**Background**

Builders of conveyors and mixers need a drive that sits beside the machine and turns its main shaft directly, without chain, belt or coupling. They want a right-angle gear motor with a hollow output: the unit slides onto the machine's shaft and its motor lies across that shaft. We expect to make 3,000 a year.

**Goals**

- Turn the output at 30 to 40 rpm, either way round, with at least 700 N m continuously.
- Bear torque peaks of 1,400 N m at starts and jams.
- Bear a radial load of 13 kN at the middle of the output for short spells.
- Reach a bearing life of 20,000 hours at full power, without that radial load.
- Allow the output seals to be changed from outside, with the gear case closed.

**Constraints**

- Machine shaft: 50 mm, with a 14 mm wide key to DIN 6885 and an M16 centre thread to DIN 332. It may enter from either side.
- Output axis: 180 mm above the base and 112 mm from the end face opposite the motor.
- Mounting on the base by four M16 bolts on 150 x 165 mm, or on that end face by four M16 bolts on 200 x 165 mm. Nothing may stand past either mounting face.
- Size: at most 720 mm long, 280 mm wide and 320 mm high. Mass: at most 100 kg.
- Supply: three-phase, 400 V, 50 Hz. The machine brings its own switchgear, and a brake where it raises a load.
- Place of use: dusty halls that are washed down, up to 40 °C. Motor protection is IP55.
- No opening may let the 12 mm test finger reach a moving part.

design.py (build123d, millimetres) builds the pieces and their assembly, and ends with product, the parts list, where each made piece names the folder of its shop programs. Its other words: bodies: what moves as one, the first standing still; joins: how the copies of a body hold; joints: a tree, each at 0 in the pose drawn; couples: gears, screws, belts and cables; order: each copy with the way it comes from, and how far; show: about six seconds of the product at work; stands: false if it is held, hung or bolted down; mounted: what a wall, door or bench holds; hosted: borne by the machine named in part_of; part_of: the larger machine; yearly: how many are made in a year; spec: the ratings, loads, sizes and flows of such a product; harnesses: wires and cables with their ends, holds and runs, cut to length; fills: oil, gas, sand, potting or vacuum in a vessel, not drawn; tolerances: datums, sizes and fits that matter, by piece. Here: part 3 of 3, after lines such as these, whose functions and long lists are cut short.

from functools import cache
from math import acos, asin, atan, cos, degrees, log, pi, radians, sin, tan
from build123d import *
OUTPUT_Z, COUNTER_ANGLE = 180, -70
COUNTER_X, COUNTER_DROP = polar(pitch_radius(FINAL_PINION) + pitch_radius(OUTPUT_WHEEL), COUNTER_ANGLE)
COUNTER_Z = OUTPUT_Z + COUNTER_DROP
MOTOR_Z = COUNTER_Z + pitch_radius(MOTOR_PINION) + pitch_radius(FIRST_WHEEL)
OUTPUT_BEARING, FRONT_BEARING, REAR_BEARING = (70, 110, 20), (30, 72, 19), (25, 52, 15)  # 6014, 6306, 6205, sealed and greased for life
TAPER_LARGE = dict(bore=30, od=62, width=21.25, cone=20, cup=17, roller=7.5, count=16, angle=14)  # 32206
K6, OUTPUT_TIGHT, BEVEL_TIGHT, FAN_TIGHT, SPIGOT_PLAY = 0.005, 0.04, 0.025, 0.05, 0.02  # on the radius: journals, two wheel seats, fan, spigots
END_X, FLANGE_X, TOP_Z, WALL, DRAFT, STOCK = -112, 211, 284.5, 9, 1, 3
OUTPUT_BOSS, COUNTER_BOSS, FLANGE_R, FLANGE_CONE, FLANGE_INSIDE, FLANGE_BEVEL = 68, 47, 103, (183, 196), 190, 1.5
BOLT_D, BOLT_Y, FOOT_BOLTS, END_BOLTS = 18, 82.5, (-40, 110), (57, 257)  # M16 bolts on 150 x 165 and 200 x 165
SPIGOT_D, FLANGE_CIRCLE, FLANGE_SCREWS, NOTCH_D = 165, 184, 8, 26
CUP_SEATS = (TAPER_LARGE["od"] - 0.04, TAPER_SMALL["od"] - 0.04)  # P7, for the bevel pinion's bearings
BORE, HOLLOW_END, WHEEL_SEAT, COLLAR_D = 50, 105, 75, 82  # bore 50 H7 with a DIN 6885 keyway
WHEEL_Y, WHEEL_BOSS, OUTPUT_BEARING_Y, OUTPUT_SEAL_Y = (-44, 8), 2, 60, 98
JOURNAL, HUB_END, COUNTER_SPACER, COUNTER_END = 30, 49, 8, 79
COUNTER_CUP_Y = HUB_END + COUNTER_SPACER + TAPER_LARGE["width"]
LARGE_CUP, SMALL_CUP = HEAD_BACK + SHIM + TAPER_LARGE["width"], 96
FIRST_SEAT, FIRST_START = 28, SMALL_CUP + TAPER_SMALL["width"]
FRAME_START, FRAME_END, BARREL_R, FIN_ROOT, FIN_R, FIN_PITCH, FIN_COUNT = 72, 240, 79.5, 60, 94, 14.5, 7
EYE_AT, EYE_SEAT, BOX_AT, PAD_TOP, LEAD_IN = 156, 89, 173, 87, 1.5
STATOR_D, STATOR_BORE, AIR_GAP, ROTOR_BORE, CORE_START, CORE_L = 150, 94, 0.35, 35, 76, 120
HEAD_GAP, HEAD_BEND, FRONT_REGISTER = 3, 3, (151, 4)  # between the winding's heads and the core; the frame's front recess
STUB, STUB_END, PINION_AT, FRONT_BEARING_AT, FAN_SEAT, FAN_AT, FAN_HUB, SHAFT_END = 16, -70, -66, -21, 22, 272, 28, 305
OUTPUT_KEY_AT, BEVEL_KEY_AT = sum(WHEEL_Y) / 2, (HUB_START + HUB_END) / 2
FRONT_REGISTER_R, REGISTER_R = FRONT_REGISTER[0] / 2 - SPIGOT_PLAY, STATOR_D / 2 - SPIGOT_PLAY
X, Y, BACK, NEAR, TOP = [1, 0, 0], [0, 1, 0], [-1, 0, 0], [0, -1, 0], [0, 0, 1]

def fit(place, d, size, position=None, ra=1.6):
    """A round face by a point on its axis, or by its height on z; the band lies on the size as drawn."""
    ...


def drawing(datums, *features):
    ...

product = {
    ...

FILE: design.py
    "tolerances": {
        "Housing": drawing([[FOOT_BOLTS[0] - BOLT_D, BOLT_Y, 0], [END_X, BOLT_Y, END_BOLTS[0] + BOLT_D]],
                           fit([0, OUTPUT_BEARING_Y + 10, OUTPUT_Z], OUTPUT_BEARING[1], "H7", 0.04), fit([COUNTER_X, COUNTER_CUP_Y - 8, COUNTER_Z], TAPER_LARGE["od"], "H7", 0.04),
                           *[fit([COUNTER_X + x, 0, COUNTER_Z], d, [-0.01, 0.02], 0.035) for x, d in zip((LARGE_CUP - 8, SMALL_CUP + 6), CUP_SEATS)],
                           fit([FLANGE_X - 2, 0, MOTOR_Z], SPIGOT_D, "H7", 0.04)),
        "Front shield": drawing([[FLANGE_R - 3, 0, 0], [SPIGOT_D / 2 - SPIGOT_PLAY, 0, -2]], fit(-2, SPIGOT_D - 2 * SPIGOT_PLAY, "js7"),
                                fit(FRONT_BEARING_AT + 8, FRONT_BEARING[1], "H7", 0.04), fit(FRAME_START + 2, 2 * FRONT_REGISTER_R, "js7", 0.04)),
        "Motor frame": drawing([[BARREL_R - 2, 0, FRAME_START], [STATOR_D / 2, 0, BOX_AT]], fit(BOX_AT, STATOR_D, "H7"), fit(FRAME_START + 2, FRONT_REGISTER[0], "H7", 0.04)),
        "Rear shield": drawing([[BARREL_R - 2, 0, 0], [REGISTER_R, 0, -2]], fit(-2, 2 * REGISTER_R, "js7"), fit(8, REAR_BEARING[1], "H7", 0.04)),
        "Hollow shaft": drawing([], fit(HOLLOW_END - 15, BORE, "H7", ra=0.8), fit(OUTPUT_KEY_AT, WHEEL_SEAT + 2 * OUTPUT_TIGHT, "js6", 0.02, 0.8),
                                *[fit(way * (OUTPUT_BEARING_Y + 10), OUTPUT_BEARING[0] + 2 * K6, "js6", 0.02, 0.8) for way in (-1, 1)]),
        **{name: drawing([], fit(z, d, "H6", ra=0.8))
           for name, z, d in (("Output wheel", 10, WHEEL_SEAT), ("Bevel wheel", BEVEL_KEY_AT, JOURNAL), ("First wheel", 10, FIRST_SEAT), ("Motor pinion", 10, STUB))},
    },
    "spec": {
        # three phases, and watts at the motor's shaft; supply cable, gland, fuses and overload relay belong to the driven machine
        "volts": 400, "watts": 3000, "ip": 55, "rpm": 1420, "size": [645, 249, 285], "grams": 85000,
        "work": [{"drive": "motor", "by": "motor", "out": "output", "newtons": 780000, "rated": 20200}],
        "mates": [["Hollow shaft-1", "keyed hub 50", [0, -HOLLOW_END, OUTPUT_Z], NEAR]],
        "loads": [{"joint": "output", "newton_metres": 1550}, {"on": "Hollow shaft-1", "newtons": 15000, "way": [0, 0, -1]}],
    },
}
